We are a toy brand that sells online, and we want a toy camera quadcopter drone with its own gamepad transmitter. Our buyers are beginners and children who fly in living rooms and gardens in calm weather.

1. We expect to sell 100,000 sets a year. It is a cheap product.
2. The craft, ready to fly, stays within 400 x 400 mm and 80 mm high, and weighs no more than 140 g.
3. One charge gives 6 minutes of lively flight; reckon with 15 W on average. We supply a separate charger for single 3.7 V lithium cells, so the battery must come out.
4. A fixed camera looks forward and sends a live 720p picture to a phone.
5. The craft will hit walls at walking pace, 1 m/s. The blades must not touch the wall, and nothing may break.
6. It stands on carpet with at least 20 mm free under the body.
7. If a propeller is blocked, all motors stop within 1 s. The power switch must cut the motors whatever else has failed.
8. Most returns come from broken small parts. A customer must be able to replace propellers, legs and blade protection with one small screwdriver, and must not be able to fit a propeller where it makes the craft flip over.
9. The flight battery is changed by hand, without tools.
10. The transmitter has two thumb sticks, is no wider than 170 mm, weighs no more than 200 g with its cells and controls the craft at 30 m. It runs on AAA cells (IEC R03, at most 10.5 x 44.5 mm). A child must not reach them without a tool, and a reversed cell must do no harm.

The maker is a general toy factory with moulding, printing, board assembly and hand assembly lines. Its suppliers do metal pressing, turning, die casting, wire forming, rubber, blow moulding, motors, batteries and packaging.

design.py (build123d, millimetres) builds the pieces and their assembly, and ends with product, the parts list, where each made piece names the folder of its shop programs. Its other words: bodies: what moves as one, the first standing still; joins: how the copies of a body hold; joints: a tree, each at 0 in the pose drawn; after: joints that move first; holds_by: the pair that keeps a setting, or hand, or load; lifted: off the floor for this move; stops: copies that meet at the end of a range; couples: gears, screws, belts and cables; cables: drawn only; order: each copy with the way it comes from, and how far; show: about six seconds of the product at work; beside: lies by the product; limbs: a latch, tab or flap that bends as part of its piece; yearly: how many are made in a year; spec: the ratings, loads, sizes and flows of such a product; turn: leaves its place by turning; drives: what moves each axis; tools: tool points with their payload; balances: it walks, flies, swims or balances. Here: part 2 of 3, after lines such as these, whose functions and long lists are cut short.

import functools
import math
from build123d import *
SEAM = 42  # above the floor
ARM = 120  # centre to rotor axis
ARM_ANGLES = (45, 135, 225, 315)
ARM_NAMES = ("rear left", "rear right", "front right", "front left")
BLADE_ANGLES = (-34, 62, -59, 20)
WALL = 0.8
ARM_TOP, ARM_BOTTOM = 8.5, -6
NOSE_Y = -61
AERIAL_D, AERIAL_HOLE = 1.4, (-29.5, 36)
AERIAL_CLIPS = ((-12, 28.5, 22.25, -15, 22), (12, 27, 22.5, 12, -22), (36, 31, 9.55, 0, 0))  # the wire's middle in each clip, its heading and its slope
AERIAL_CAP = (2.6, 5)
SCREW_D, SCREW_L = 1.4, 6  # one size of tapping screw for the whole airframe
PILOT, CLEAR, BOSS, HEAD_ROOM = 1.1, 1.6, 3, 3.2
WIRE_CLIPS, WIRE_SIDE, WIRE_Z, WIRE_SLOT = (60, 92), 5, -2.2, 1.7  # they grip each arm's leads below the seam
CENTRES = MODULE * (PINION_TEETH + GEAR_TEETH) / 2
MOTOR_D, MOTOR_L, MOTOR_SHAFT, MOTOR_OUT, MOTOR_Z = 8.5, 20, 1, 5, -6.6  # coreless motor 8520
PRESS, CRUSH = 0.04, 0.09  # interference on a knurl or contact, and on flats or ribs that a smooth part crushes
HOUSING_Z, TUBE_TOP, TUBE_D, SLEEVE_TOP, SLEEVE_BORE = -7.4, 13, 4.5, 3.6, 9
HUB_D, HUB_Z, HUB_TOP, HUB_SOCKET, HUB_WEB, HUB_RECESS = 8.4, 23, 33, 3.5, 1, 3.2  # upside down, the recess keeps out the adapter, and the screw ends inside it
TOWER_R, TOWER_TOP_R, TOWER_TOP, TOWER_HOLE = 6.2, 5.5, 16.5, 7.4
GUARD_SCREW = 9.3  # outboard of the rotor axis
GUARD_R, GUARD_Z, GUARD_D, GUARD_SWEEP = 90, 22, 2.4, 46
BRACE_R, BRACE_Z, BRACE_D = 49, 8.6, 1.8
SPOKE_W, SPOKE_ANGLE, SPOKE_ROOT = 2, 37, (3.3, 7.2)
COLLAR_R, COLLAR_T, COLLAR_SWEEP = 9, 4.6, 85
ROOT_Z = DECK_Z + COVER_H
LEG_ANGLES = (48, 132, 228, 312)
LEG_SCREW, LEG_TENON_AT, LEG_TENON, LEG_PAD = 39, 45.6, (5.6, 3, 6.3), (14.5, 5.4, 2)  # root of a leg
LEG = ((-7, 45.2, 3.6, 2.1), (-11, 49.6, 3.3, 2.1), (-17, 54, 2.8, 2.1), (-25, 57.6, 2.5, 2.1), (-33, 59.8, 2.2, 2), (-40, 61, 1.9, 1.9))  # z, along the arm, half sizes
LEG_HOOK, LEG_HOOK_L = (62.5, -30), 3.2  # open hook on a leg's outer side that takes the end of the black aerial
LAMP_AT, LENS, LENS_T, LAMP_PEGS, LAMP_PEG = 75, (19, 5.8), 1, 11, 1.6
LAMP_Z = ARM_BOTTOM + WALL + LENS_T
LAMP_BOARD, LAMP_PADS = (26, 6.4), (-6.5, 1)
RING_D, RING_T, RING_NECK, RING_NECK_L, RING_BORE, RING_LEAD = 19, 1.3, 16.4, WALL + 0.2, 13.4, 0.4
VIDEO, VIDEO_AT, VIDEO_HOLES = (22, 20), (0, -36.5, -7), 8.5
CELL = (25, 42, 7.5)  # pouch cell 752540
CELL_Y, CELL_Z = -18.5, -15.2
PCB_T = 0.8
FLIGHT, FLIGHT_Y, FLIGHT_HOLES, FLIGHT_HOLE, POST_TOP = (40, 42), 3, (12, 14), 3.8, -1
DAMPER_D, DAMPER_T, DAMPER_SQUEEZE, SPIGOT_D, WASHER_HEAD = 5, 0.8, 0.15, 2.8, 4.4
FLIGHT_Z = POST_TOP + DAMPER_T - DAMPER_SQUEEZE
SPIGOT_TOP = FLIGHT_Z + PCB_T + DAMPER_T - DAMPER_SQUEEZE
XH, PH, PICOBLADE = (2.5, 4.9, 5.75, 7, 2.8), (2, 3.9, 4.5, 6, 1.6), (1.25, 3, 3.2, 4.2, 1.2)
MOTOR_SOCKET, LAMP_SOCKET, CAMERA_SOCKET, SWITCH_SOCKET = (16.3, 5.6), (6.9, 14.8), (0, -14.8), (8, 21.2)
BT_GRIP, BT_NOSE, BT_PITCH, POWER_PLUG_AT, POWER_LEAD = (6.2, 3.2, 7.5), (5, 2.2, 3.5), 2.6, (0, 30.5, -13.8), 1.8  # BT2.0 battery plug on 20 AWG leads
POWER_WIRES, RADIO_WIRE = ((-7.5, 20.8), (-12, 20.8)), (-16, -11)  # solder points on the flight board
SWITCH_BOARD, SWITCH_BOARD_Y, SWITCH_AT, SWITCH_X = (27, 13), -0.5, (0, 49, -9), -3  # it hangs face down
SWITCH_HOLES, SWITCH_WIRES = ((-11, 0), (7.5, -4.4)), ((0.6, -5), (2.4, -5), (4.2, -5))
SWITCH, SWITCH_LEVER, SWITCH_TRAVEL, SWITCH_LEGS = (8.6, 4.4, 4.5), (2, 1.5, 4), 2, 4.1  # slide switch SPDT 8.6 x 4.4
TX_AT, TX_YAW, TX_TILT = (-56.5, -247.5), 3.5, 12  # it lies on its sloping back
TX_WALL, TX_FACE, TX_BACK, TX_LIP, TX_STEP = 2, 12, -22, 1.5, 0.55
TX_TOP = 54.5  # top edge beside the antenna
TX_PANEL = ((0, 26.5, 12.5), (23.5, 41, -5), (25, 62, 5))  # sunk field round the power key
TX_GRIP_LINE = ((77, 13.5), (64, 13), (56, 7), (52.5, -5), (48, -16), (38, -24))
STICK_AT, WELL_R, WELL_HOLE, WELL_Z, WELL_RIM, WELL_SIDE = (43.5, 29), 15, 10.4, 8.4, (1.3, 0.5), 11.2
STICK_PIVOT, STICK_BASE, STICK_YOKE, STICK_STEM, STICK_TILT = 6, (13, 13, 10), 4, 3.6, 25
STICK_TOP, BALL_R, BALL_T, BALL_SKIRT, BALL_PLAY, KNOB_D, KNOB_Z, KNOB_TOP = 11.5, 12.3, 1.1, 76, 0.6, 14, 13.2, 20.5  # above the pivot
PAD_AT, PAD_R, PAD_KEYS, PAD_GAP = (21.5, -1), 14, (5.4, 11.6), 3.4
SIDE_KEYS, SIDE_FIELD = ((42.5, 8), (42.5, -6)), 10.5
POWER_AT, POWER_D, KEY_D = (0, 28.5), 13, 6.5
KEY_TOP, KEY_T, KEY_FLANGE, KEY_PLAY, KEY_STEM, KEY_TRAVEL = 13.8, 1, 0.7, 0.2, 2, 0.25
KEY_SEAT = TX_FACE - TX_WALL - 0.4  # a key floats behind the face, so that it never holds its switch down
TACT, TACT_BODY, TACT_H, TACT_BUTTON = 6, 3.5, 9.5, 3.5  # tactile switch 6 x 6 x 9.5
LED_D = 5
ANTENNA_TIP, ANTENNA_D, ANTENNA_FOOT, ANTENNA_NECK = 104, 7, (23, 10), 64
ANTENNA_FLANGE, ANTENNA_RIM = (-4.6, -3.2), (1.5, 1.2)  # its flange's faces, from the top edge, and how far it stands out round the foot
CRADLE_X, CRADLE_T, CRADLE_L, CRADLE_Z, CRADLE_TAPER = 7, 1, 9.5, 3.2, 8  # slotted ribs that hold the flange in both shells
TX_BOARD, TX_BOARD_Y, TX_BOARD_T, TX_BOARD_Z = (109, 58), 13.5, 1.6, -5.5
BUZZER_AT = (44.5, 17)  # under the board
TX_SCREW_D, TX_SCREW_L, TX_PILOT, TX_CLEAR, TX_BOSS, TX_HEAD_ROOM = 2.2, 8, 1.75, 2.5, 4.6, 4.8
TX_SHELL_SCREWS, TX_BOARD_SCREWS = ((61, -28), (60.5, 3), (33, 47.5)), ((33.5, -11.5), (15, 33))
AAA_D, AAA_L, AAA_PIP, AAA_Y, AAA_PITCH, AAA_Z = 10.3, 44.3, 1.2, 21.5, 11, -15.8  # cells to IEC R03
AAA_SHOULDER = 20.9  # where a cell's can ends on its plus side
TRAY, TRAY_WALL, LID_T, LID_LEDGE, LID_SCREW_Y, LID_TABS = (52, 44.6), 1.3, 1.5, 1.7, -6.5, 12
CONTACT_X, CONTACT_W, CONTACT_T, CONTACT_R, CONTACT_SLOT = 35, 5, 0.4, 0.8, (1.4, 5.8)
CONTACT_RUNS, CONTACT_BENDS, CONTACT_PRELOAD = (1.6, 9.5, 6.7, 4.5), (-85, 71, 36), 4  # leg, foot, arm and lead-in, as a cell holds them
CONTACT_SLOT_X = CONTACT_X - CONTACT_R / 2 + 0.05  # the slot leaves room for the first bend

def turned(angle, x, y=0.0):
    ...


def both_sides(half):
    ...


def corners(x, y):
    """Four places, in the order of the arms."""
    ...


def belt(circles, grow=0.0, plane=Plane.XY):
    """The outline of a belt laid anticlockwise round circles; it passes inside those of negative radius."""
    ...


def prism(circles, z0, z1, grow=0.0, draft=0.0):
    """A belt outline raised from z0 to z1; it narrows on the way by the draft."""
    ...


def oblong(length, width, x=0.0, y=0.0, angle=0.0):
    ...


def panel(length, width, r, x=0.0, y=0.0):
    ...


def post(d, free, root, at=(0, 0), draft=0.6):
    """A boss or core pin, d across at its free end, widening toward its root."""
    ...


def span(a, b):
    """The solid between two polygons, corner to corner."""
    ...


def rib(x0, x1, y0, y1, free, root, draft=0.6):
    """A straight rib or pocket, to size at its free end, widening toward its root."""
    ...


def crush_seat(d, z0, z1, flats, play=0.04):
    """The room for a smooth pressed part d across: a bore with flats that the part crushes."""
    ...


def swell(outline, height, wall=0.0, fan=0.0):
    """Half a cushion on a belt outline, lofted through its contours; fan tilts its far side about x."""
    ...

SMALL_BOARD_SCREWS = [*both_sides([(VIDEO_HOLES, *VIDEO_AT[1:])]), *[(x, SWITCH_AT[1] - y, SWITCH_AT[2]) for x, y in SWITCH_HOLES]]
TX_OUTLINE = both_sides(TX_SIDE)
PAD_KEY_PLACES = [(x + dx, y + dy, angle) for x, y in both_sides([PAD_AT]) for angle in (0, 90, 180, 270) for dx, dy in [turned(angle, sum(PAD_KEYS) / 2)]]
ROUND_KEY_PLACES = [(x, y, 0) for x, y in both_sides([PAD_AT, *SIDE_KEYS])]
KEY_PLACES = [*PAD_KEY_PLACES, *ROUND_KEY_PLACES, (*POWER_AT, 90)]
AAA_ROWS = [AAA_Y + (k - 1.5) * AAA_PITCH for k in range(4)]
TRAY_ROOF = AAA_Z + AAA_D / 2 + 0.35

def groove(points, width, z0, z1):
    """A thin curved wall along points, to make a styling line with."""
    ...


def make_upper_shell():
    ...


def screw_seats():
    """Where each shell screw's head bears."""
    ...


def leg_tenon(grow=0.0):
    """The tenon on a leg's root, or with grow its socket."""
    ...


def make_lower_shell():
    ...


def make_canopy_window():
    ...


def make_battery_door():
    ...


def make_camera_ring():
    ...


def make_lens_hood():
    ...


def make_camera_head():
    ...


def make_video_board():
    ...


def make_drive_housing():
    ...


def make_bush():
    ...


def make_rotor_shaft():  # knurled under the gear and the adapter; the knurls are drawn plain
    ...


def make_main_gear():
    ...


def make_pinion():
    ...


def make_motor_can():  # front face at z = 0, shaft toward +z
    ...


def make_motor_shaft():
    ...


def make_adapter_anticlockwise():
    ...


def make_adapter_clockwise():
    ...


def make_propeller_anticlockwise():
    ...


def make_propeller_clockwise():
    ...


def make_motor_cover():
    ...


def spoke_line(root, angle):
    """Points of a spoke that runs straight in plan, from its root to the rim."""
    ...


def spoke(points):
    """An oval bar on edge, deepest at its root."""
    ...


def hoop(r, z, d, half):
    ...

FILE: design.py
def make_propeller_guard():
    x, y = SPOKE_ROOT
    lines = [spoke_line(*start) for start in (((x, y), SPOKE_ANGLE), ((x, -y), -SPOKE_ANGLE), ((COLLAR_R - 1, 0), 0))]
    with BuildPart() as guard:
        with BuildSketch(Plane.XY.offset(ROOT_Z)):
            Polygon((0, 0), *[turned(angle, 2 * COLLAR_R) for angle in (-COLLAR_SWEEP, 0, COLLAR_SWEEP)], align=None)
            Circle(COLLAR_R, mode=Mode.INTERSECT)
            with Locations((GUARD_SCREW, 0)):
                Circle(HEAD_ROOM / 2 + WALL)
            Circle(TOWER_R, mode=Mode.SUBTRACT)
        extrude(amount=COLLAR_T)
        fillet(guard.faces().sort_by(Axis.Z)[-1].edges(), 0.5)
        add([hoop(GUARD_R, GUARD_Z, GUARD_D, GUARD_SWEEP), hoop(BRACE_R, BRACE_Z, BRACE_D, math.degrees(math.atan2(lines[0][3].Y, lines[0][3].X)))])
        with Locations(*[(*turned(angle, GUARD_R), GUARD_Z) for angle in (GUARD_SWEEP, -GUARD_SWEEP)]):
            Sphere(GUARD_D / 2 + 0.1)
        for points in lines:
            add(spoke(points))
        add([post(HEAD_ROOM - 0.2, ROOT_Z + 1.2, ROOT_Z + COLLAR_T + 1, (GUARD_SCREW, 0)), post(CLEAR, ROOT_Z, ROOT_Z + 2, (GUARD_SCREW, 0), 0)], mode=Mode.SUBTRACT)
    return guard.part


def make_leg():
    length, width, thick = LEG_PAD
    z, x, _, r = LEG[-1]
    with BuildPart() as leg:
        add(prism(oblong(length, width, LEG_SCREW + (length - width) / 2), ARM_BOTTOM, ARM_BOTTOM - thick))
        add(Solid.make_loft([Wire([Edge.make_ellipse(a + 0.001, b, Plane((at, 0, height)))]) for height, at, a, b in LEG]))
        with Locations((x, 0, z)):
            Sphere(SEAM + z)
        add(leg_tenon())  # it takes the side loads off the screw
        chamfer(leg.faces().sort_by(Axis.Z)[-1].edges(), 0.3)
        add(post(CLEAR, ARM_BOTTOM, ARM_BOTTOM - thick, (LEG_SCREW, 0), 0), mode=Mode.SUBTRACT)
        hook = prism(oblong(5.8, CLEAR + 2 * WALL, -1.3), -LEG_HOOK_L / 2, LEG_HOOK_L / 2)
        mouth = rib(0, 3, 0.1 - AERIAL_D / 2, AERIAL_D / 2 - 0.1, -LEG_HOOK_L, LEG_HOOK_L, 0)  # the aerial snaps through it
        add(Pos(LEG_HOOK[0], 0, LEG_HOOK[1]) * Rot(90, 0, 0) * hook.cut(post(CLEAR, -LEG_HOOK_L, LEG_HOOK_L, draft=0), mouth))
    return leg.part


# ---- Lamps, boards and supply.
def make_lamp_lens():
    bottom = ARM_BOTTOM - 1.3
    with BuildPart() as lens:
        add(prism(oblong(*LENS), LAMP_Z - LENS_T, bottom))
        fillet(lens.edges().group_by(Axis.Z)[0], 1.2)
        add(prism(oblong(LAMP_BOARD[0], LENS[1] + 1.4), LAMP_Z - LENS_T, LAMP_Z))
        add(prism(oblong(*LENS), LAMP_Z, bottom + LENS_T, -LENS_T), mode=Mode.SUBTRACT)
        add([post(LAMP_PEG - 0.15, LAMP_Z + PCB_T + 1.2, LAMP_Z, (x, 0), 0) for x in (LAMP_PEGS, -LAMP_PEGS)])
        chamfer(lens.edges().group_by(Axis.Z)[-1], 0.25)
    return lens.part


def bare_board(size, thick, r, holes, slots=()):
    with BuildPart() as board:
        with BuildSketch():
            RectangleRounded(*size, r)
            for x, y, d in holes:
                with Locations((x, y)):
                    Circle(d / 2, mode=Mode.SUBTRACT)
            for x, y, width, length in slots:
                with Locations((x, y)):
                    SlotOverall(length, width, rotation=90, mode=Mode.SUBTRACT)
        extrude(amount=thick)
    return board.part


def make_lamp_board():
    return bare_board(LAMP_BOARD, PCB_T, 1, [(x, 0, LAMP_PEG) for x in (LAMP_PEGS, -LAMP_PEGS)])


def make_flight_board():
    return bare_board(FLIGHT, PCB_T, 2, [(x, y - FLIGHT_Y, FLIGHT_HOLE) for x, y in corners(*FLIGHT_HOLES)])


def make_switch_board():
    holes = [(SWITCH_X + x, 0, d) for x, d in both_sides([(0, 0.9), (SWITCH_TRAVEL, 0.9), (SWITCH_LEGS, 1.5)])] + [(*at, CLEAR) for at in SWITCH_HOLES]
    return bare_board(SWITCH_BOARD, PCB_T, 2, [(x, y - SWITCH_BOARD_Y, d) for x, y, d in holes])


def make_radio_aerial():  # a quarter wave of solid wire; z = 0 on the board
    with BuildPart() as aerial:
        with BuildLine():
            FilletPolyline((0, 0, 0), (0, 0, 9), (*turned(-70, 23), 9), radius=2.5)
        with BuildSketch():
            Circle(0.45)
        sweep()
    return aerial.part


def make_damper():
    with BuildPart() as damper:
        add(post(DAMPER_D, 0, 2 * DAMPER_T + PCB_T, draft=0))
        add(post(DAMPER_D + 1, DAMPER_T, DAMPER_T + PCB_T, draft=0), mode=Mode.SUBTRACT)
        add(post(FLIGHT_HOLE, DAMPER_T, DAMPER_T + PCB_T, draft=0))
        Hole(SPIGOT_D / 2)
    return damper.part


def make_switch_body():
    length, width, high = SWITCH
    with BuildPart() as body:
        Box(length, width, high, align=(Align.CENTER, Align.CENTER, Align.MIN))
        with Locations((0, 0, high)):
            Box(SWITCH_LEVER[0] + SWITCH_TRAVEL, SWITCH_LEVER[1] + 0.2, 2, mode=Mode.SUBTRACT)
        with GridLocations(SWITCH_TRAVEL, 0, 3, 1):
            Box(0.6, 0.4, 3, align=(Align.CENTER, Align.CENTER, Align.MAX))
        with GridLocations(2 * SWITCH_LEGS, 0, 2, 1):
            Box(0.3, 1.1, 3, align=(Align.CENTER, Align.CENTER, Align.MAX))
    return body.part


def make_switch_lever():
    with BuildPart() as lever:
        with Locations((SWITCH_TRAVEL / 2, 0, SWITCH[2] - 0.95)):
            Box(*SWITCH_LEVER[:2], SWITCH_LEVER[2] + 0.95, align=(Align.CENTER, Align.CENTER, Align.MIN))
    return lever.part


def make_flight_cell():
    with BuildPart() as cell:
        Box(*CELL, align=(Align.CENTER, Align.MIN, Align.MIN))
        fillet(cell.edges().filter_by(Axis.Y), 2)
        chamfer(cell.faces().filter_by(Axis.Y).edges(), 0.5)
    return cell.part


def plug_nose(family, pins, grip=0.0):
    """The part of a plug that enters its socket, with its key."""
    pitch, ends, width, high, _ = family
    half = (pitch * (pins - 1) + ends - 1 + grip) / 2
    return rib(-half, half, -width / 3, width / 3, high / 4, high, 0).fuse(rib(-0.5, 0.5, width / 3, width / 2, high / 4 + 1, high, 0))


def socket(family, pins):  # its pins, which go through the board, are not drawn
    pitch, ends, width, high, _ = family
    with BuildPart() as shroud:
        Box(pitch * (pins - 1) + ends, width, high, align=(Align.CENTER, Align.CENTER, Align.MIN))
        add(plug_nose(family, pins), mode=Mode.SUBTRACT)
    return shroud.part


def plug(family, pins):
    pitch, ends, width, high, out = family
    with BuildPart() as housing:
        add(plug_nose(family, pins, PRESS))
        with Locations((0, 0, high)):
            Box(pitch * (pins - 1) + ends - 0.1, width - 0.5, out, align=(Align.CENTER, Align.CENTER, Align.MIN))
        with Locations((0, 0, high + out)), GridLocations(pitch, 0, pins, 1):
            Hole(0.35 * pitch, 2)
    return housing.part


def make_motor_socket():
    return socket(XH, 2)


def make_motor_plug():
    return plug(XH, 2)


def make_camera_socket():
    return socket(PH, 3)


def make_camera_plug():
    return plug(PH, 3)


def make_lamp_socket():
    return socket(PICOBLADE, 2)


def make_lamp_plug():
    return plug(PICOBLADE, 2)


def make_switch_socket():
    return socket(PICOBLADE, 3)


def make_switch_plug():
    return plug(PICOBLADE, 3)


def bt_body(size, z, grip=0.0):
    """A length of the BT2.0's section, keyed by two cut corners."""
    half, high, key = (size[0] + grip) / 2, size[1] / 2, size[1] / 4
    section = [(-half, -high), (half - key, -high), (half, key - high), (half, high - key), (half - key, high), (-half, high)]
    return span(*([(x, y, end) for x, y in section] for end in (z, z + size[2])))


def make_power_socket():  # on the flight board's lead; z = 0 at its mouth; its solder cups lie inside
    with BuildPart() as shroud:
        add(bt_body(BT_GRIP, -BT_GRIP[2]))
        add(bt_body(BT_NOSE, -BT_NOSE[2]), mode=Mode.SUBTRACT)
        add([post(POWER_LEAD + 0.1, -BT_GRIP[2], 2 - BT_GRIP[2], (side * BT_PITCH / 2, 0), 0) for side in (1, -1)], mode=Mode.SUBTRACT)
    return shroud.part


def make_power_plug():  # on the cell's lead; its solder cups lie inside
    with BuildPart() as housing:
        add([bt_body(BT_NOSE, -BT_NOSE[2], PRESS), bt_body(BT_GRIP, 0)])
        add([post(POWER_LEAD + 0.1, BT_GRIP[2], BT_GRIP[2] - 2, (side * BT_PITCH / 2, 0), 0) for side in (1, -1)], mode=Mode.SUBTRACT)
    return housing.part


def make_aerial_cap():  # shrunk onto the black aerial's end, behind the leg's hook
    d, length = AERIAL_CAP
    with BuildPart() as cap:
        add(post(d, 0, length, draft=0))
        fillet(cap.edges().group_by(Axis.Z)[-1], 1)
        add(post(AERIAL_D, 0, length - 1, draft=0), mode=Mode.SUBTRACT)
    return cap.part


def tapping_screw(d, length):
    with BuildPart() as screw:
        with BuildSketch(Plane.XZ):
            Polygon((0, -length), (0.1 * d, -length), (d / 2, 0.8 * d - length), (d / 2, 0), (0.95 * d, 0), (0.95 * d, 0.48 * d), (0.66 * d, 0.83 * d), (0, 0.83 * d), align=None)
        revolve(axis=Axis.Z)
        with Locations((0, 0, 0.83 * d)), PolarLocations(0, 2, 0, 180):
            Box(1.1 * d, 0.25 * d, d, mode=Mode.SUBTRACT)
    return screw.part


def make_airframe_screw():
    return tapping_screw(SCREW_D, SCREW_L)


def make_damper_screw():
    with BuildPart() as screw:
        add([tapping_screw(SCREW_D, SCREW_L), post(WASHER_HEAD, 0, 0.4, draft=0)])
    return screw.part


# ---- Transmitter.
def stick_well(at, wall=0.0):
    return post(2 * (WELL_HOLE + 1.2 + wall), WELL_Z - wall, TX_FACE + 1, at, math.degrees(math.atan2(WELL_R - WELL_HOLE - 1.2, TX_FACE - WELL_Z)))


@functools.cache
def front_skin(wall=0.0):
    return swell(TX_OUTLINE, TX_FACE, wall).cut(*[stick_well(at, wall) for at in both_sides([STICK_AT])])


@functools.cache
def rear_skin(wall=0.0):
    return swell(TX_OUTLINE, TX_BACK, wall, TX_TILT)


def on_back(shape, near, far):
    """What lies of a shape between two depths above the transmitter's sloping back."""
    level = lambda depth: Plane((0, 0, TX_BACK + depth), z_dir=(0, *turned(-TX_TILT, 0, 1)))
    return shape.split(level(near), Keep.TOP).split(level(far), Keep.BOTTOM)


def antenna_notch(side, grow=0.1, draft=0.0):
    width, high = (size / 2 + grow for size in ANTENNA_FOOT)
    return rib(-width, width, TX_TOP - 4, TX_TOP + 0.3, side * high, -side * TX_LIP, draft)


def antenna_cradles(side):
    """Two ribs tied to a shell's top wall. Each has a tapered slot, whose foot is as wide as the antenna's flange and grips its edge."""
    width, high = (size / 2 + rim for size, rim in zip(ANTENNA_FOOT, ANTENNA_RIM))
    slot = rib(-width, width, *(TX_TOP + y for y in ANTENNA_FLANGE), side * (high + 0.15), 0, CRADLE_TAPER)
    ribs = [rib(x - CRADLE_T / 2, x + CRADLE_T / 2, TX_TOP - CRADLE_L, TX_TOP, side * CRADLE_Z, -side * 2 * TX_BACK) for x in (CRADLE_X, -CRADLE_X)]
    return [cradle.cut(slot, antenna_notch(side)) for cradle in ribs]


def pad_key_outline(grow=0.0):
    """One sector of a pad, about its own middle."""
    (inner, outer), r = PAD_KEYS, 0.9
    mid, side = (inner + outer) / 2, PAD_GAP / 2 + r
    near, far = (turned(45 - math.degrees(math.asin(side / at)), at) for at in (inner + r, outer - r))
    circles = [(far[0], -far[1], r), (0.03, 0, outer - 0.05), (*far, r), (*near, r), (-0.03, 0, 0.05 - inner), (near[0], -near[1], r)]
    return [(x - mid, y, radius + grow) for x, y, radius in circles]


def make_transmitter_front():
    face, under = TX_FACE, TX_FACE - TX_WALL / 2
    with BuildPart() as shell:
        add(front_skin())
        add(front_skin(TX_WALL), mode=Mode.SUBTRACT)
        add(prism(TX_OUTLINE, 0, TX_LIP + 0.1, 0.05 - TX_WALL / 2), mode=Mode.SUBTRACT)  # rebate for the rear shell's lip
        # seams of the grips, the sunk fields and the raised pads
        lines = [groove([(side * x, y) for x, y in TX_GRIP_LINE], 1, 2.5, face + 1) for side in (1, -1)]
        add(Compound([*lines, prism(both_sides(TX_PANEL), 7, face + 1)]).cut(swell(TX_OUTLINE, face, TX_STEP)), mode=Mode.SUBTRACT)
        (x, y0), (_, y1) = SIDE_KEYS
        fields = [both_sides(TX_PANEL), *[oblong(y0 - y1 + SIDE_FIELD, SIDE_FIELD, side * x, (y0 + y1) / 2, 90) for side in (1, -1)]]
        add([prism(field, face - TX_STEP + 0.05, face + 0.2, -0.3, -60) for field in fields], mode=Mode.SUBTRACT)
        add([post(2 * PAD_R - 1, face + 0.6, face, at, 40) for at in both_sides([PAD_AT])])
        # each stick's well has a raised rim, and a crescent on either side
        for x, y in both_sides([STICK_AT]):
            add(post(2 * (WELL_R + WELL_RIM[0]), face + WELL_RIM[1], face - 1.5, (x, y), 10).cut(stick_well((x, y))))
            add(stick_well((x, y), 0.3).split(Plane.XY.offset(face - 2), Keep.BOTTOM).cut(rib(x - WELL_SIDE, x + WELL_SIDE, 0, 2 * y, WELL_Z - 1, face, 3)))
        # bosses for the shell and board screws, and cradles for the antenna's flange
        bosses = [(at, 0) for at in both_sides(TX_SHELL_SCREWS)] + [(at, TX_BOARD_Z) for at in both_sides(TX_BOARD_SCREWS)]
        tall = [post(TX_BOSS, z, face, at) for at, z in bosses] + antenna_cradles(1)
        add(front_skin(TX_WALL / 2).fuse(prism(TX_OUTLINE, 0, TX_BOARD_Z, -TX_WALL)) & Compound(tall))
        add([post(TX_PILOT - 0.1, z + TX_SCREW_L, z, at) for at, z in bosses], mode=Mode.SUBTRACT)
        # openings for sticks, keys, lamp and antenna
        holes = [(at, 2 * WELL_HOLE) for at in both_sides([STICK_AT])] + [((x, y), KEY_D + 2 * KEY_PLAY) for x, y, _ in ROUND_KEY_PLACES]
        holes += [(POWER_AT, POWER_D + 2 * KEY_PLAY), ((0, 0), LED_D + 2 * KEY_PLAY)]
        add([post(d, WELL_Z - TX_WALL - 0.5, face + 1, at, 0) for at, d in holes], mode=Mode.SUBTRACT)
        add([Pos(x, y) * Rot(0, 0, angle) * prism(pad_key_outline(KEY_PLAY), under - 2, face + 1) for x, y, angle in PAD_KEY_PLACES], mode=Mode.SUBTRACT)
        add([post(LED_D + 0.6, face - 0.55, face + 0.1, draft=55), antenna_notch(1)], mode=Mode.SUBTRACT)
        with Locations(*[(x, y, TX_BOARD_Z + STICK_PIVOT) for x, y in both_sides([STICK_AT])]):
            Sphere(BALL_R + BALL_PLAY, arc_size1=20, arc_size2=45, align=Align.NONE, mode=Mode.SUBTRACT)
    return shell.part


def tray(grow=0.0):
    """The room for the four cells, or with grow the outside of its walls."""
    x, y = (size / 2 + grow for size in TRAY)
    return rib(-x, x, AAA_Y - y, AAA_Y + y, TRAY_ROOF + grow, 2 * TX_BACK, 0.5)


def lid_outline():
    x, y = (size / 2 + LID_LEDGE - 2 for size in TRAY)
    return both_sides([(0, LID_SCREW_Y, 4.8), (7.6, AAA_Y - y - 4.5, -2.5), (x, AAA_Y - y, 2), (x, AAA_Y + y, 2)])


LID_END = AAA_Y + TRAY[1] / 2 + LID_LEDGE
LID_SEAT = TX_BACK - LID_SCREW_Y * math.tan(math.radians(TX_TILT)) + 2.6  # under the screw's head
TX_SEAT = -1.5  # under the heads of the shell screws


def tab_notches():
    return [on_back(rib(x - 3.3, x + 3.3, LID_END - 3, LID_END, 0, 2 * TX_BACK, 0), -1, 3.6) for x in (LID_TABS, -LID_TABS)]


def make_transmitter_rear():
    screws, lid_screw, deep = both_sides(TX_SHELL_SCREWS), (0, LID_SCREW_Y), 2 * TX_BACK
    with BuildPart() as shell:
        add(rear_skin())
        add(rear_skin(TX_WALL), mode=Mode.SUBTRACT)
        add(prism(TX_OUTLINE, 0, TX_LIP, -0.05 - TX_WALL / 2).cut(prism(TX_OUTLINE, 0, TX_LIP, 0.03 - TX_WALL)))  # lip
        add(antenna_notch(-1), mode=Mode.SUBTRACT)
        # screw wells, cradles for the antenna's flange, a cross of ribs that backs the board under each stick, and the tray with its ledge
        tall = [post(TX_HEAD_ROOM + 2.6, 0, deep, at) for at in screws] + antenna_cradles(-1)
        cross = rib(-3.5, 3.5, -0.5, 0.5, TX_BOARD_Z - TX_BOARD_T - 0.1, deep).fuse(rib(-0.5, 0.5, -3.5, 3.5, TX_BOARD_Z - TX_BOARD_T - 0.1, deep))
        tall += [Pos(*at) * cross for at in both_sides([STICK_AT])]
        add(rear_skin(TX_WALL / 2) & Compound(tall))
        add([post(TX_HEAD_ROOM + 2.6, 0, 1.2, at, 0).cut(post(TX_BOSS + 0.2, 0, 1.2, at, 8)) for at in screws])
        add(on_back(tray(TRAY_WALL), TX_WALL / 2, 40))
        add(on_back(prism(lid_outline(), 0, deep, TRAY_WALL), TX_WALL / 2, 2 * LID_T))
        add([on_back(post(10.4, LID_SEAT + 2.6, deep, lid_screw), TX_WALL / 2, 40), post(TX_BOSS, LID_SEAT + TX_SCREW_L + 0.8, LID_SEAT, lid_screw)])
        add([tray(), on_back(prism(lid_outline(), 0, deep), -1, LID_T), post(7.8, LID_SEAT + 1.2, deep, lid_screw), *tab_notches()], mode=Mode.SUBTRACT)
        add([on_back(rib(x - 3.3, x + 3.3, LID_END, LID_END + 2, 0, deep, 0), TX_WALL, 3.6) for x in (LID_TABS, -LID_TABS)], mode=Mode.SUBTRACT)
        add([rib(-19, 19, y + AAA_PITCH / 2 - 0.5, y + AAA_PITCH / 2 + 0.5, TRAY_ROOF - 2.8, TRAY_ROOF + 0.5) for y in AAA_ROWS[:-1]])
        add([rib(x - 2.2, x + 2.2, y - 3.1, y + 3.1, TRAY_ROOF - 0.1, 0, 0) for y in AAA_ROWS for x in (22.7, -22.7)], mode=Mode.SUBTRACT)  # ways for the contacts
        # At each plus end two shoulders pass only a cell's pip, so a reversed cell makes no contact; the tray's floor shows plus and minus
        face = AAA_SHOULDER + 0.08
        shoulder = rib(face, TRAY[0] / 2 + 0.5, -0.5, 0.5, AAA_Z - 4, TRAY_ROOF + 0.5).split(Plane((face, 0, AAA_Z - 1), z_dir=(1, 0, 0.45)), Keep.TOP)
        rows = [Pos(0, y) * Rot(0, 0, 180 * k) for k, y in enumerate(AAA_ROWS)]
        add([row * Pos(0, y) * shoulder for row in rows for y in (3.75, -3.75)])
        strokes = [rib(x - a, x + a, -b, b, TRAY_ROOF + 0.3, TRAY_ROOF - 0.1, 0) for x, a, b in ((15, 0.6, 2.5), (15, 2.5, 0.6), (-15, 0.6, 2.5))]
        add([row * stroke for row in rows for stroke in strokes], mode=Mode.SUBTRACT)
        add([prism(oblong(14, 2.6, BUZZER_AT[0], BUZZER_AT[1] + y), TX_BACK / 2, deep) for y in (-4.4, 0, 4.4)], mode=Mode.SUBTRACT)  # sound slots
        add([post(TX_HEAD_ROOM, TX_SEAT, deep, at) for at in screws], mode=Mode.SUBTRACT)
        add([*[post(TX_CLEAR, 1, TX_SEAT, at, 0) for at in screws], post(TX_PILOT, 0, LID_SEAT, lid_screw, 0)], mode=Mode.SUBTRACT)
    return shell.part


def make_battery_cover():
    at, deep = (0, LID_SCREW_Y), 2 * TX_BACK
    with BuildPart() as cover:
        add(on_back(prism(lid_outline(), 0, deep, -0.15), 0, LID_T))
        add([on_back(rib(x - 0.6, x + 0.6, AAA_ROWS[0] - 2, AAA_ROWS[-1] + 2, AAA_Z - AAA_D / 2 - 0.1, deep), LID_T / 2, 40) for x in (6, -6)])
        for x in (LID_TABS, -LID_TABS):
            add(on_back(rib(x - 3, x + 3, LID_END - 2.4, LID_END - 0.15, 0, deep, 0), LID_T / 2, 3.3))
            add(on_back(rib(x - 3, x + 3, LID_END - 0.15, LID_END + 1.5, 0, deep, 0), TX_WALL + 0.15, 3.3))
        add(on_back(post(7.3, LID_SEAT + 1.2, deep, at), LID_T / 2, 40))
        add([post(TX_HEAD_ROOM, LID_SEAT, deep, at), post(TX_CLEAR, 0, deep, at, 0)], mode=Mode.SUBTRACT)
    return cover.part


def antenna_foot(wall=0.0):
    sections = ((*ANTENNA_FOOT, 0), (12.5, ANTENNA_FOOT[1] - 1.2, ANTENNA_NECK - TX_TOP - wall))
    return Solid.make_loft([belt(panel(w, h, 2.2), -wall, Plane.XY.offset(z)) for w, h, z in sections], ruled=True)


def make_antenna():  # z = 0 at the transmitter's top edge
    (width, high), (back, front), neck, tip = ANTENNA_FOOT, ANTENNA_FLANGE, ANTENNA_NECK - TX_TOP, ANTENNA_TIP - TX_TOP
    with BuildPart() as antenna:
        add(post(ANTENNA_D - 0.3, tip, neck))
        fillet(antenna.edges().group_by(Axis.Z)[-1], 2.8)
        add([antenna_foot(), prism(panel(width, high, 2.2), 0, front, 0, -0.6), prism(panel(width + 2 * ANTENNA_RIM[0], high + 2 * ANTENNA_RIM[1], 1), front, back)])
        add([antenna_foot(1.5), prism(panel(width, high, 2.2), 0, back, -1.5, -1), post(ANTENNA_D - 2.7, tip - 1.6, neck - 2)], mode=Mode.SUBTRACT)
    return antenna.part


def make_pad_key():
    with BuildPart() as cap:
        add(prism(pad_key_outline(), KEY_SEAT, KEY_TOP, 0, 0.7))
        chamfer(cap.edges().group_by(Axis.Z)[-1], 0.4)
        add(post(1.2, KEY_TOP + 0.4, KEY_TOP, ((PAD_KEYS[1] - PAD_KEYS[0]) / 2 - 1.4, 0), 25))  # pip
        add(prism(pad_key_outline(KEY_FLANGE), KEY_SEAT - KEY_T, KEY_SEAT))
        add([post(2.2, KEY_TOP - 1.5, KEY_SEAT - KEY_T, (0.3, y)) for y in (2.5, -2.5)], mode=Mode.SUBTRACT)
        add(post(KEY_STEM, TX_BOARD_Z + TACT_H, KEY_SEAT))
    return cap.part


def round_key(d, top, crown):
    """A hollow key with its flange behind the face, and a stem that reaches its switch."""
    with BuildPart() as cap:
        add(post(d - 0.1, top, KEY_SEAT))
        fillet(cap.edges().group_by(Axis.Z)[-1], crown)
        add(post(d + 2 * KEY_FLANGE, KEY_SEAT - KEY_T, KEY_SEAT, draft=0))
        add(post(d - 2 * KEY_T - 0.2, top - 1.5, KEY_SEAT - KEY_T), mode=Mode.SUBTRACT)
        add(post(KEY_STEM, TX_BOARD_Z + TACT_H, top - 1))
    return cap.part


def make_round_key():
    return round_key(KEY_D, KEY_TOP + 0.4, 2)


def make_power_key():
    with BuildPart() as cap:
        add(round_key(POWER_D, KEY_TOP - 0.6, 0.6))
        with Locations((0, 0, KEY_TOP - 6.5)):
            Sphere(7, arc_size1=55, align=(Align.CENTER, Align.CENTER, Align.NONE))
        add([post(1, KEY_TOP, KEY_TOP - 0.7, turned(angle, 5.1), 15) for angle in range(0, 360, 36)])
    return cap.part


def make_stick_ball():  # origin at the stick's pivot
    rim = BALL_R * math.cos(math.radians(BALL_SKIRT))
    with BuildPart() as ball:
        Sphere(BALL_R)
        Sphere(BALL_R - BALL_T, mode=Mode.SUBTRACT)
        split(bisect_by=Plane.XY.offset(rim))
        add([post(STICK_STEM + 2.4, 6.6, BALL_R - BALL_T), post(STICK_STEM + 2.4, KNOB_Z, BALL_R - BALL_T, draft=2), post(STICK_STEM, KNOB_Z + 3.2, KNOB_Z, draft=0)])
        chamfer(ball.edges().group_by(Axis.Z)[-1], 0.3)
        add([crush_seat(STICK_STEM, 6, STICK_TOP, 4), post(STICK_STEM - 0.15, 7, 6.6, draft=35)], mode=Mode.SUBTRACT)
    return ball.part


def make_stick_cap():
    with BuildPart() as cap:
        add(post(KNOB_D - 0.1, KNOB_TOP, KNOB_TOP - 3.4))
        fillet(cap.edges().group_by(Axis.Z)[-1], 1.6)
        add(post(KNOB_D - 2.8, KNOB_TOP - 1.7, KNOB_TOP - 3.4), mode=Mode.SUBTRACT)
        add(post(STICK_STEM + 2.4, KNOB_Z, KNOB_TOP - 1))
        add([post(0.8, KNOB_TOP + 0.5, KNOB_TOP - 0.1, turned(angle, r), 25) for r, step in ((4.5, 36), (2, 90)) for angle in range(0, 360, step)])  # thumb grip
        add(post(STICK_STEM + 0.1, KNOB_Z, KNOB_TOP - 1.7, draft=0), mode=Mode.SUBTRACT)
    return cap.part


def make_stick_base():  # its pins and four legs, which go through the board, are not drawn
    with BuildPart() as base:
        Box(*STICK_BASE, align=(Align.CENTER, Align.CENTER, Align.MIN))
        for angle in (0, 90):  # a potentiometer on each axis
            with Locations(Rot(0, 0, angle) * Pos(STICK_BASE[0] / 2, 0, 0)):
                Box(2.8, 9, STICK_PIVOT + 3.4, align=(Align.MIN, Align.CENTER, Align.MIN))
        with Locations((0, 0, STICK_PIVOT)):
            Sphere(STICK_YOKE + 0.05, mode=Mode.SUBTRACT)
        half = STICK_STEM / 2 / math.cos(math.radians(STICK_TILT)) + 0.05
        add(rib(-half, half, -half, half, STICK_PIVOT, STICK_BASE[2], STICK_TILT), mode=Mode.SUBTRACT)
    return base.part


def make_stick_yoke():
    with BuildPart() as yoke:
        Sphere(STICK_YOKE)
        Box(2 * STICK_YOKE, STICK_STEM + 0.1, 2 * STICK_YOKE - 1, align=(Align.CENTER, Align.CENTER, Align.MIN), mode=Mode.SUBTRACT)
        Cylinder(STICK_STEM / 2 + 0.45, STICK_STEM + 0.1, rotation=(90, 0, 0), mode=Mode.SUBTRACT)
    return yoke.part


def make_stick_lever():
    with BuildPart() as lever:
        add(post(STICK_STEM, STICK_TOP, 0, draft=0))
        chamfer(lever.edges().group_by(Axis.Z)[-1], 0.3)
        Cylinder(STICK_STEM / 2 + 0.4, STICK_STEM + 0.02, rotation=(90, 0, 0))
    return lever.part


def make_tact_switch():
    with BuildPart() as body:
        Box(TACT, TACT, TACT_BODY, align=(Align.CENTER, Align.CENTER, Align.MIN))
        with GridLocations(0, 4.5, 1, 2):
            Box(TACT + 3, 0.7, 0.3, align=(Align.CENTER, Align.CENTER, Align.MIN))
        add(post(TACT_BUTTON + 0.1, TACT_BODY - 1.5 - KEY_TRAVEL, TACT_BODY, draft=0), mode=Mode.SUBTRACT)
    return body.part


def make_tact_button():
    with BuildPart() as button:
        add(post(TACT_BUTTON, TACT_BODY - 1.5, TACT_H, draft=0))
    return button.part


def make_red_lamp():  # on its spacer; z = 0 on the board
    flange, top = TX_FACE - TX_BOARD_Z - 7.2, TX_FACE - TX_BOARD_Z + 1.4
    with BuildPart() as lamp:
        add(post(LED_D, top, 0, draft=0))
        fillet(lamp.edges().group_by(Axis.Z)[-1], LED_D / 2 - 0.1)
        add(post(LED_D + 0.8, flange, flange + 1, draft=0))
    return lamp.part


def make_transmitter_board():
    holes = [(x, y - TX_BOARD_Y, TX_CLEAR) for x, y in both_sides(TX_BOARD_SCREWS)]
    return bare_board(TX_BOARD, TX_BOARD_T, 6, holes, both_sides([(CONTACT_SLOT_X, y - TX_BOARD_Y, *CONTACT_SLOT) for y in AAA_ROWS]))


def make_cell_contact():  # its foot falls away under z = 0, so that it springs too; its leg is on the z axis
    leg, r = CONTACT_RUNS[0], CONTACT_R + CONTACT_T / 2
    at, way, edges = Vector(0, 0, leg + CONTACT_R), Vector(0, 0, -1), []
    for run, bend in zip(CONTACT_RUNS, (*CONTACT_BENDS, 0)):
        edges.append(Edge.make_line(at, at := at + way * run))
        if bend:
            centre = at + way.rotate(Axis.Y, -math.copysign(90, bend)) * r
            edges.append(Edge.make_tangent_arc(at, way, at := centre + (at - centre).rotate(Axis.Y, -bend)))
            way = way.rotate(Axis.Y, -bend)
    with BuildPart() as contact:
        with BuildSketch(Plane.XY.offset(leg + CONTACT_R)):
            Rectangle(CONTACT_T, CONTACT_W)
        sweep(path=Wire(edges))
    return contact.part


def make_aaa_cell():
    with BuildPart() as cell:
        add(post(AAA_D, 0, AAA_L - AAA_PIP, draft=0))
        chamfer(cell.edges().filter_by(GeomType.CIRCLE), 0.4)
        add(post(3.7, AAA_L - AAA_PIP, AAA_L, draft=0))
    return cell.part


def make_transmitter_screw():
    return tapping_screw(TX_SCREW_D, TX_SCREW_L)


# ---- Where things stand.
OVER = Rot(180, 0, 0)
AIR = Pos(0, 0, SEAM)
ARMS = [AIR * Rot(0, 0, angle) for angle in ARM_ANGLES]
PODS = [arm * Pos(ARM, 0, 0) for arm in ARMS]
ROTORS = [pod * Rot(0, 0, blades - angle) for pod, blades, angle in zip(PODS, BLADE_ANGLES, ARM_ANGLES)]
MOTORS = [pod * Pos(-CENTRES, 0, MOTOR_Z) * OVER for pod in PODS]
LEGS = [AIR * Rot(0, 0, angle) for angle in LEG_ANGLES]
LAMPS = [arm * Pos(LAMP_AT, 0, 0) for arm in ARMS]
NOSE = AIR * Pos(0, NOSE_Y, 0) * Rot(90, 0, 0)
FLIGHT_TOP = AIR * Pos(0, 0, FLIGHT_Z + PCB_T)
MOTOR_PLUGS, LAMP_PLUGS = ([FLIGHT_TOP * Pos(x, y) * Rot(0, 0, math.copysign(90, x)) for x, y in corners(*at)] for at in (MOTOR_SOCKET, LAMP_SOCKET))
CAMERA_PLUG, SWITCH_PLUG = FLIGHT_TOP * Pos(*CAMERA_SOCKET), FLIGHT_TOP * Pos(*SWITCH_SOCKET)
POWER_PLUG = AIR * Pos(*POWER_PLUG_AT) * Rot(0, 0, -90) * Rot(90, 0, 0)
AERIAL_END = LEGS[0] * Pos(LEG_HOOK[0], LEG_HOOK_L / 2 + 0.15, LEG_HOOK[1]) * Rot(-90, 0, 0)

SWITCHING = AIR * Pos(*SWITCH_AT) * OVER
SLIDER = SWITCHING * Pos(SWITCH_X, 0, 0)
TX = Pos(*TX_AT, -TX_BACK * math.cos(math.radians(TX_TILT))) * Rot(0, 0, TX_YAW) * Rot(TX_TILT, 0, 0)
TX_PARTS = TX * Pos(0, 0, TX_BOARD_Z)
STICKS = [TX_PARTS * Pos(x, y, STICK_PIVOT) for x, y in both_sides([STICK_AT])]
TACTS = [TX_PARTS * Pos(x, y) * Rot(0, 0, angle + 90) for x, y, angle in KEY_PLACES]
CONTACTS = [TX_PARTS * Pos(x, y, -TX_BOARD_T) * Rot(0, 0, 180 * (x < 0)) for y in AAA_ROWS for x in (CONTACT_X, -CONTACT_X)]

if __name__ == "__main__":
    screw, tx_screw, bush, lens = make_airframe_screw(), make_transmitter_screw(), make_bush(), make_lamp_lens()
    can, motor_shaft, motor_socket, motor_plug = make_motor_can(), make_motor_shaft(), make_motor_socket(), make_motor_plug()
    copies = lambda piece, places: [place * piece for place in places]
    assembly = Compound(children=[
        AIR * make_lower_shell(),  # Lower shell-1
        AIR * make_upper_shell(),  # Upper shell-1
        AIR * make_canopy_window(),  # Canopy window-1
        AIR * make_battery_door(),  # Battery door-1
        NOSE * make_camera_ring(),  # Camera ring-1
        NOSE * make_lens_hood(),  # Lens hood-1
        NOSE * Pos(0, 0, -RING_NECK_L - 1) * make_camera_head(),  # Camera head-1
        AIR * Pos(*VIDEO_AT) * make_video_board(),  # Video board-1
        AERIAL_END * make_aerial_cap(),  # Aerial cap-1
        *copies(make_drive_housing(), PODS),  # Drive housing
        *copies(bush, [pod * end for pod in PODS for end in (Pos(0, 0, TUBE_TOP), Pos(0, 0, HOUSING_Z) * OVER)]),  # Rotor bush
        *copies(make_rotor_shaft(), PODS),  # Rotor shaft
        *copies(make_main_gear(), PODS),  # Main gear
        *copies(can, MOTORS[0::2]),  # CCW motor can
        *copies(can, MOTORS[1::2]),  # CW motor can
        *copies(motor_shaft, MOTORS[0::2]),  # CCW motor shaft
        *copies(motor_shaft, MOTORS[1::2]),  # CW motor shaft
        *copies(make_pinion(), [pod * Pos(-CENTRES, 0, MOTOR_Z - MOTOR_OUT) for pod in PODS]),  # Pinion
        *copies(make_adapter_anticlockwise(), ROTORS[0::2]),  # Shaft adapter anticlockwise
        *copies(make_adapter_clockwise(), ROTORS[1::2]),  # Shaft adapter clockwise
        *copies(make_propeller_anticlockwise(), ROTORS[0::2]),  # Propeller anticlockwise
        *copies(make_propeller_clockwise(), ROTORS[1::2]),  # Propeller clockwise
        *copies(make_motor_cover(), PODS),  # Motor cover
        *copies(make_propeller_guard(), PODS),  # Guard
        *copies(make_leg(), LEGS),  # Landing leg
        *copies(lens, LAMPS[:2]),  # Rear lamp lens
        *copies(lens, LAMPS[2:]),  # Front lamp lens
        *copies(make_lamp_board(), [lamp * Pos(0, 0, LAMP_Z + PCB_T) * OVER for lamp in LAMPS]),  # Lamp board
        AIR * Pos(0, FLIGHT_Y, FLIGHT_Z) * make_flight_board(),  # Flight board-1
        FLIGHT_TOP * Pos(*RADIO_WIRE) * make_radio_aerial(),  # Radio aerial-1
        *copies(make_damper(), [AIR * Pos(x, y, FLIGHT_Z - DAMPER_T) for x, y in corners(*FLIGHT_HOLES)]),  # Damper
        *copies(motor_socket, MOTOR_PLUGS[0::2]),  # CCW motor socket
        *copies(motor_socket, MOTOR_PLUGS[1::2]),  # CW motor socket
        *copies(motor_plug, MOTOR_PLUGS[0::2]),  # CCW motor plug
        *copies(motor_plug, MOTOR_PLUGS[1::2]),  # CW motor plug
        *copies(make_lamp_socket(), LAMP_PLUGS),  # Lamp socket
        *copies(make_lamp_plug(), LAMP_PLUGS),  # Lamp plug
        SWITCH_PLUG * make_switch_socket(),  # Switch lead socket-1
        SWITCH_PLUG * make_switch_plug(),  # Switch lead plug-1
        CAMERA_PLUG * make_camera_socket(),  # Camera socket-1
        CAMERA_PLUG * make_camera_plug(),  # Camera plug-1
        POWER_PLUG * make_power_socket(),  # Power socket-1
        POWER_PLUG * make_power_plug(),  # Power plug-1
        AIR * Pos(0, CELL_Y, CELL_Z) * make_flight_cell(),  # Flight battery-1
        SWITCHING * Pos(0, SWITCH_BOARD_Y, -PCB_T) * make_switch_board(),  # Switch board-1
        SLIDER * make_switch_body(),  # Power switch-1
        SLIDER * make_switch_lever(),  # Power switch lever-1
        *copies(screw, [AIR * Pos(*at, seat) * OVER for at, seat in screw_seats()]),  # Shell screw
        *copies(make_damper_screw(), [AIR * Pos(x, y, SPIGOT_TOP) for x, y in corners(*FLIGHT_HOLES)]),  # Damper screw
        *copies(screw, [AIR * Pos(x, y, z + PCB_T) for x, y, z in SMALL_BOARD_SCREWS]),  # Board screw
        *copies(screw, [pod * Pos(GUARD_SCREW, 0, ROOT_Z + 1.2) for pod in PODS]),  # Guard screw
        *copies(screw, [leg * Pos(LEG_SCREW, 0, ARM_BOTTOM - LEG_PAD[2]) * OVER for leg in LEGS]),  # Leg screw
        *copies(screw, [rotor * Pos(0, 0, HUB_Z + HUB_SOCKET + HUB_WEB) for rotor in ROTORS]),  # Hub screw
        TX * make_transmitter_front(),  # Transmitter front-1
        TX * make_transmitter_rear(),  # Transmitter rear-1
        TX * make_battery_cover(),  # Battery cover-1
        TX * Pos(0, TX_TOP, 0) * Rot(-90, 0, 0) * make_antenna(),  # Antenna-1
        TX_PARTS * Pos(0, TX_BOARD_Y, -TX_BOARD_T) * make_transmitter_board(),  # Transmitter board-1
        *copies(make_pad_key(), [TX * Pos(x, y) * Rot(0, 0, angle) for x, y, angle in PAD_KEY_PLACES]),  # Pad key
        *copies(make_round_key(), [TX * Pos(x, y) for x, y, _ in ROUND_KEY_PLACES]),  # Round key
        TX * Pos(*POWER_AT) * make_power_key(),  # Power key-1
        *copies(make_tact_switch(), TACTS),  # Tact switch
        *copies(make_tact_button(), TACTS),  # Tact button
        *copies(make_stick_base(), [stick * Pos(0, 0, -STICK_PIVOT) * Rot(0, 0, 90 * k) for k, stick in enumerate(STICKS)]),  # Stick unit
        *copies(make_stick_yoke(), STICKS),  # Stick yoke
        *copies(make_stick_lever(), STICKS),  # Stick lever
        *copies(make_stick_ball(), STICKS),  # Stick ball
        *copies(make_stick_cap(), STICKS),  # Stick cap
        TX_PARTS * make_red_lamp(),  # Red lamp-1
        *copies(make_cell_contact(), CONTACTS),  # Cell contact
        *copies(make_aaa_cell(), [TX * Pos(0, y, AAA_Z) * Rot(0, 90 * (-1) ** k, 0) * Pos(0, 0, AAA_SHOULDER + AAA_PIP - AAA_L) for k, y in enumerate(AAA_ROWS)]),  # Transmitter cell
        *copies(tx_screw, [TX_PARTS * Pos(x, y, -TX_BOARD_T) * OVER for x, y in both_sides(TX_BOARD_SCREWS)]),  # Transmitter screw
        *copies(tx_screw, [TX * Pos(x, y, TX_SEAT) * OVER for x, y in both_sides(TX_SHELL_SCREWS)]),  # Transmitter screw
        TX * Pos(0, LID_SCREW_Y, LID_SEAT) * OVER * tx_screw,  # Transmitter screw-11
    ])


def spot(place, x=0.0, y=0.0, z=0.0):
    return [round(v, 3) for v in (place * Pos(x, y, z)).position]


def heading(place, x=0.0, y=0.0, z=1.0):
    return [round(v, 5) for v in (place * Pos(x, y, z)).position - place.position]


def each(name, last, first=1):
    return [f"{name}-{k}" for k in range(first, last + 1)]


def lead(d, colour, *stops):
    """A wire through stops: a place, a point in it, and the way in which the wire runs there."""
    return {"d": d, "finish": f"{colour} plastic", "through": [["airframe", spot(place, *at), heading(place, *way)] for place, at, way in stops]}


UP, DOWN, INWARD = (0, 0, 1), (0, 0, -1), (-1, 0, 0)


def into(place, family, pin):
    """The last stop of a wire: in its plug, so many pitches from the middle."""
    return place, (pin * family[0], 0, family[3] + family[4] - 0.5), DOWN


def motor_lead(k, side):
    """Side 1 is the plus wire, and goes to pin 1."""
    arm, top, r, free = ARMS[k], MOTOR_Z + MOTOR_L - 0.4, ARM - CENTRES + 0.2, (-1) ** k  # free: the side of the arm away from the root screw
    y, high = WIRE_SIDE * free + side * 0.42, XH[3] + XH[4]
    return lead(0.9, (("black", "white"), ("blue", "red"))[k % 2][side > 0],
                (arm, (r, side * 0.9, top), UP), (arm, (r - 2.8, side * 0.9, top + 2.8), INWARD), (arm, (r - 5.6, side * 0.9, top), DOWN), (arm, (r - 6.1, side * 0.9, 5), (-0.15, 0, -1)),
                (arm, (WIRE_CLIPS[1] + 1.5, y, WIRE_Z), INWARD), (arm, (WIRE_CLIPS[0] - 1.5, y, WIRE_Z), INWARD),
                (arm, (48, y + free * 0.6, 1.6), (-1, 0, 0.3)), (arm, (37, side * 0.5 + 2.5 * free, 3.6), (-1, -0.6 * free, 0.1)),
                (arm, (25.5, side * 0.7 - 5.2 * free, 7.5), (-1, -0.8 * free, 1)),
                (MOTOR_PLUGS[k], (side * XH[0] / 2 + 0.9 * free, -3, high + 2.7), (-0.6 * free, 1, 0)), into(MOTOR_PLUGS[k], XH, side / 2))


def lamp_lead(k, side):
    (along, across), free = LAMP_PADS, (-1) ** k
    y, z = WIRE_SIDE * free + side * 0.35, WIRE_Z + 0.8
    return lead(0.6, ("black", "red")[side > 0],
                (LAMPS[k], (along, side * across, LAMP_Z + PCB_T), UP), (LAMPS[k], (along - 2.2, side * across + 1.2 * free, -0.7), (-1, free, 0)),
                (ARMS[k], (WIRE_CLIPS[0] + 1.5, y, z), INWARD), (ARMS[k], (WIRE_CLIPS[0] - 1.5, y, z), INWARD), (ARMS[k], (48, y + free * 1.6, 2.6), (-1, 0, 0.3)),
                (ARMS[k], (30, side * 0.4 + 5 * free, 5.6), (-1, 0, 0.2)),
                (LAMP_PLUGS[k], (side * PICOBLADE[0] / 2 + 0.3 * free, -3, PICOBLADE[3] + 4), (-0.2 * free, 1, 0)), into(LAMP_PLUGS[k], PICOBLADE, side / 2))


def power_leads(side):
    """The cell's lead and the flight board's. Their slack loops up through the bay's roof, so that the mated plugs can be drawn out into the hand."""
    colour, r, (_, y, z), end = ("black", "red")[side > 0], 3 * POWER_LEAD + 0.1, POWER_PLUG_AT, BT_GRIP[2]
    y, x, (pad_x, pad_y) = y - side * BT_PITCH / 2, 3.5 - side * 1.2, POWER_WIRES[side < 0]
    return [lead(POWER_LEAD, colour, *[(AIR, (x, along, -10), (0, 1, 0)) for along in (CELL_Y + CELL[1], y - r)], (AIR, (x, y, -10 + r), UP), (AIR, ((x - end - r) / 2, y, 4), INWARD),
                 (AIR, (-end - r, y, -10 + r), DOWN), (AIR, (-end - r, y, z + r), DOWN), (AIR, (-end, y, z), (1, 0, 0)), (AIR, (1.5 - end, y, z), (1, 0, 0))),
            lead(POWER_LEAD, colour, (AIR, (end - 1.5, y, z), (1, 0, 0)), (AIR, (end, y, z), (1, 0, 0)), (AIR, (end + r, y, z + r), UP), (AIR, (end + r, y, 5), UP),
                 (AIR, (4, y, 14), INWARD), (AIR, (pad_x + 4, y - 2.5, 12.5), (-1, -0.8, -0.4)), (FLIGHT_TOP, (pad_x, pad_y, 3), DOWN), (FLIGHT_TOP, (pad_x, pad_y, 0), DOWN))]


def switch_lead(pin, colour):
    x, y = SWITCH_WIRES[1 + pin]
    return lead(0.6, colour, (SWITCHING, (x, y, -PCB_T), DOWN), (AIR, (x + 1.5, SWITCH_AT[1] - y - 9, 3), (0.25, -1, 0.5)),
                (SWITCH_PLUG, (pin * PICOBLADE[0], 4, PICOBLADE[3] + 4.5), (0, -1, 0)), into(SWITCH_PLUG, PICOBLADE, pin))


def camera_lead(pin, colour):
    x, (_, y, z) = pin * PH[0], VIDEO_AT
    return lead(0.7, colour, (AIR, (x, y + 8.5, z + PCB_T), UP), (AIR, (x, y + 9.5, 6), (0, 0.2, 1)), (CAMERA_PLUG, (x, -4.5, PH[3] + PH[4] + 4), (0, 1, 0)), into(CAMERA_PLUG, PH, pin))


def black_aerial():
    left, right, arm = [(AIR, (x, y, z), (*turned(angle, 1), math.tan(math.radians(slope)))) for x, y, z, angle, slope in AERIAL_CLIPS]
    return lead(AERIAL_D, "black", (AIR, (-7.5, VIDEO_AT[1] + 5, VIDEO_AT[2] + PCB_T), UP), (AIR, (-18, -24, 2), (-0.8, 1, 0.05)), (AIR, (-27, 0, 0), (-0.1, 1, -0.1)),
                (AIR, (-29.5, 31.5, 2.3), (0, 1, 0)), (AIR, (*AERIAL_HOLE, 6.8), UP), (AIR, (*AERIAL_HOLE, 9), UP),
                (AIR, (-20.5, 31.5, 18.4), (1, -0.4, 0.7)), left, (AIR, (0, 26, 24.3), (1, 0, 0)), right, (AIR, (20.5, 29, 18.2), (1, 0.2, -0.8)), (AIR, (26.5, 30.3, 11.6), (1, 0.15, -0.8)), arm,
                (AIR, (45.5, 29, 3), (0.3, 0, -1)), (AIR, (46, 35, -14), (0, 0.5, -1)),
                (LEGS[0], (LEG_HOOK[0], -7.5, LEG_HOOK[1] + 5), DOWN), (LEGS[0], (LEG_HOOK[0], -2.5, LEG_HOOK[1]), (0, 1, 0)), (AERIAL_END, (0, 0, AERIAL_CAP[1] - 1), UP))


MOTOR = "coreless motor 8.5 x 20, shaft 1, 3.7 V, 46000 rpm"
# A motor's hand is seen from its shaft's end. It hangs head down and its mesh turns the sense round, so a CCW motor drives an anticlockwise rotor.
HANDS = {"CCW": ("white and black", "white"), "CW": ("red and blue", "red")}  # colours of its leads, and of its plug and socket
STICK = "thumb stick unit, two 10k potentiometers, spring centred, 25 degrees each way"
TACT_NAME = "key switch 6 mm, long stem, surface mount, sprung 1.6 N, 0.25 travel"
SLIDE = "slide switch SPDT, 0.5 A, 8.6 x 4.4, 2 mm travel, lever 4"
VIDEO_NAME = "Wi-Fi camera module 720p, 3.7 V 0.9 W"
FOUR = range(1, 5)
by_hand = lambda name, hands=tuple(HANDS): [f"{name.format(hands[k % 2])}-{k // 2 + 1}" for k in range(4)]  # in the order of the arms
PROPELLERS, ADAPTERS = (by_hand(name, ("anticlockwise", "clockwise")) for name in ("Propeller {}", "Shaft adapter {}"))
CANS, MOTOR_SHAFTS = by_hand("{} motor can"), by_hand("{} motor shaft")
PLUGS = [*by_hand("{} motor plug"), *[f"Lamp plug-{k}" for k in FOUR], "Camera plug-1", "Switch lead plug-1"]
SOCKETS = [name.replace("plug", "socket") for name in PLUGS]
LENSES = [*each("Rear lamp lens", 2), *each("Front lamp lens", 2)]
KEYS = [*each("Pad key", 8), *each("Round key", 6), "Power key-1"]
STICK_NAMES, STICK_AXES = ("right stick", "left stick"), (("pitch", "roll"), ("throttle", "yaw"))
TX_UP, TX_DOWN = heading(TX), heading(TX, *DOWN)
made = lambda folder, material, finish, **more: {"folder": folder, "material": material, "finish": finish, **more}
bought = lambda name, material, finish, grams, **more: {"bought": name, "material": material, "finish": finish, "grams": grams, **more}
put = lambda names, way, travel: {"put": [names] if isinstance(names, str) else list(names), "from": list(way), "travel": travel}
spin = lambda turns: {f"{name} rotor": 360 * turns * (-1) ** k for k, name in enumerate(ARM_NAMES)}

product = {
    "name": "Toy camera quadcopter drone with gamepad transmitter",
    "yearly": 100000,
    "pieces": {
        "Lower shell": made("lower_shell", "PP", "white plastic"),
        "Upper shell": made("upper_shell", "PP", "white plastic"),
        "Canopy window": made("canopy_window", "PC", "#0a5fe0 plastic", set=True),
        "Battery door": made("battery_door", "PP", "white plastic", flexible=True),
        "Camera ring": made("camera_ring", "ABS", "white plastic"),
        "Lens hood": made("lens_hood", "ABS", "black plastic"),
        "Camera head": bought(VIDEO_NAME, "plastic and glass", "black plastic", 0.5),
        "Video board": bought(VIDEO_NAME, "FR4", "green plastic", 2),
        "Aerial cap": bought("heat-shrink end cap, glue lined, for 1.4 mm cable, 5 long", "polyolefin", "black plastic", 0.02),
        "Drive housing": made("drive_housing", "acetal (POM)", "black plastic"),
        "Rotor bush": bought("flanged sintered bush 1.5 x 3 x 2, flange 4 x 0.5", "sintered bronze", "bronze", 0.1),
        "Rotor shaft": made("rotor_shaft", "stainless steel 420", "steel"),
        "Main gear": made("main_gear", "acetal (POM)", "white plastic"),
        **{f"{hand} motor {part}": bought(f"{MOTOR}, {hand}, {leads} leads", *rest) for hand, (leads, _) in HANDS.items()
           for part, *rest in (("can", "steel, nickel plated", "nickel", 4.85), ("shaft", "stainless steel", "steel", 0.15))},
        "Pinion": made("pinion", "PA6", "white plastic"),
        "Shaft adapter anticlockwise": made("adapter_anticlockwise", "acetal (POM)", "white plastic"),
        "Shaft adapter clockwise": made("adapter_clockwise", "acetal (POM)", "white plastic"),
        "Propeller anticlockwise": made("propeller_anticlockwise", "PP", "white plastic"),
        "Propeller clockwise": made("propeller_clockwise", "PP", "white plastic"),
        "Motor cover": made("motor_cover", "PP", "white plastic"),
        "Guard": made("propeller_guard", "PP", "white plastic"),
        "Landing leg": made("leg", "PP", "black plastic"),
        "Rear lamp lens": made("lamp_lens", "PC", "#e8452a plastic"),
        "Front lamp lens": made("lamp_lens", "PC", "#2fb56a plastic"),
        "Lamp board": made("lamp_board", "FR4", "white plastic"),
        "Flight board": made("flight_board", "FR4", "red plastic"),
        "Radio aerial": bought("solid hook-up wire, 0.9 over its insulation, cut to 31", "copper in PVC", "grey plastic", 0.06),
        "Damper": made("damper", "silicone", "grey rubber"),
        **{f"{hand} motor {part}": bought(f"XH {part}, 2 pins, 2.5 mm pitch, 3 A, {colour}", "PA6", f"{colour} plastic", grams) for hand, (_, colour) in HANDS.items()
           for part, grams in (("socket", 0.22), ("plug", 0.14))},
        **{f"{use} {part}": bought(f"PicoBlade {part}, {pins} pins, 1.25 mm pitch, 1 A", "PA6", "white plastic", round(grams * pins, 2)) for use, pins in (("Lamp", 2), ("Switch lead", 3))
           for part, grams in (("socket", 0.03), ("plug", 0.015))},
        "Camera socket": bought("PH socket, 3 pins, 2.0 mm pitch, 2 A", "PA6", "white plastic", 0.2),
        "Camera plug": bought("PH plug, 3 pins, 2.0 mm pitch, 2 A", "PA6", "white plastic", 0.12),
        "Power socket": bought("BT2.0 battery socket for a lead, capped, 9 A, 15 A in bursts", "PA6 and brass", "white plastic", 0.3),
        "Power plug": bought("BT2.0 battery plug for a lead, capped, 9 A, 15 A in bursts", "PA6 and brass", "white plastic", 0.3),
        "Flight battery": bought("lithium polymer pouch cell 752540, 3.7 V, 0.5 Ah, 25 C, with protection board and the thermistor of that board", "cell in aluminium foil", "aluminium", 13.5),
        "Switch board": made("switch_board", "FR4", "green plastic"),
        "Power switch": bought(SLIDE, "zinc steel", "zinc steel", 0.37),
        "Power switch lever": bought(SLIDE, "pom", "black plastic", 0.04),
        **{f"{use} screw": {"bought": f"TAPPING {SCREW_D}x{SCREW_L}", "finish": "blackened steel"} for use in ("Shell", "Board", "Guard", "Leg", "Hub")},
        "Damper screw": bought(f"washer head tapping screw {SCREW_D} x {SCREW_L}, head {WASHER_HEAD}", "steel", "blackened steel", 0.14,
                               threads=[{"male": True, "d": SCREW_D, "pitch": -0.45, "from": [0, 0, 0], "to": [0, 0, -SCREW_L]}]),
        "Transmitter front": made("transmitter_front", "ABS", "black plastic"),
        "Transmitter rear": made("transmitter_rear", "ABS", "black plastic"),
        "Battery cover": made("battery_cover", "ABS", "black plastic"),
        "Antenna": made("antenna", "ABS", "black plastic"),
        "Transmitter board": made("transmitter_board", "FR4", "green plastic"),
        "Pad key": made("pad_key", "ABS", "black plastic"),
        "Round key": made("round_key", "ABS", "black plastic"),
        "Power key": made("power_key", "ABS", "black plastic"),
        "Tact switch": bought(TACT_NAME, "pa6", "black plastic", 0.25),
        "Tact button": bought(TACT_NAME, "pom", "grey plastic", 0.1),
        "Stick unit": bought(STICK, "zinc steel", "zinc steel", 3.5),
        "Stick yoke": bought(STICK, "pom", "white plastic", 0.3),
        "Stick lever": bought(STICK, "pom", "black plastic", 0.4),
        "Stick ball": made("stick_ball", "ABS", "black plastic"),
        "Stick cap": made("stick_cap", "ABS", "black plastic"),
        "Red lamp": bought("LED 5 mm red, 2 V 10 mA, on a 10 mm spacer", "epoxy", "#d01820 plastic", 0.45),
        "Cell contact": made("cell_contact", "phosphor bronze", "nickel", flexible=True),
        "Transmitter cell": {"bought": "CELL AAA", "grams": 11.5},
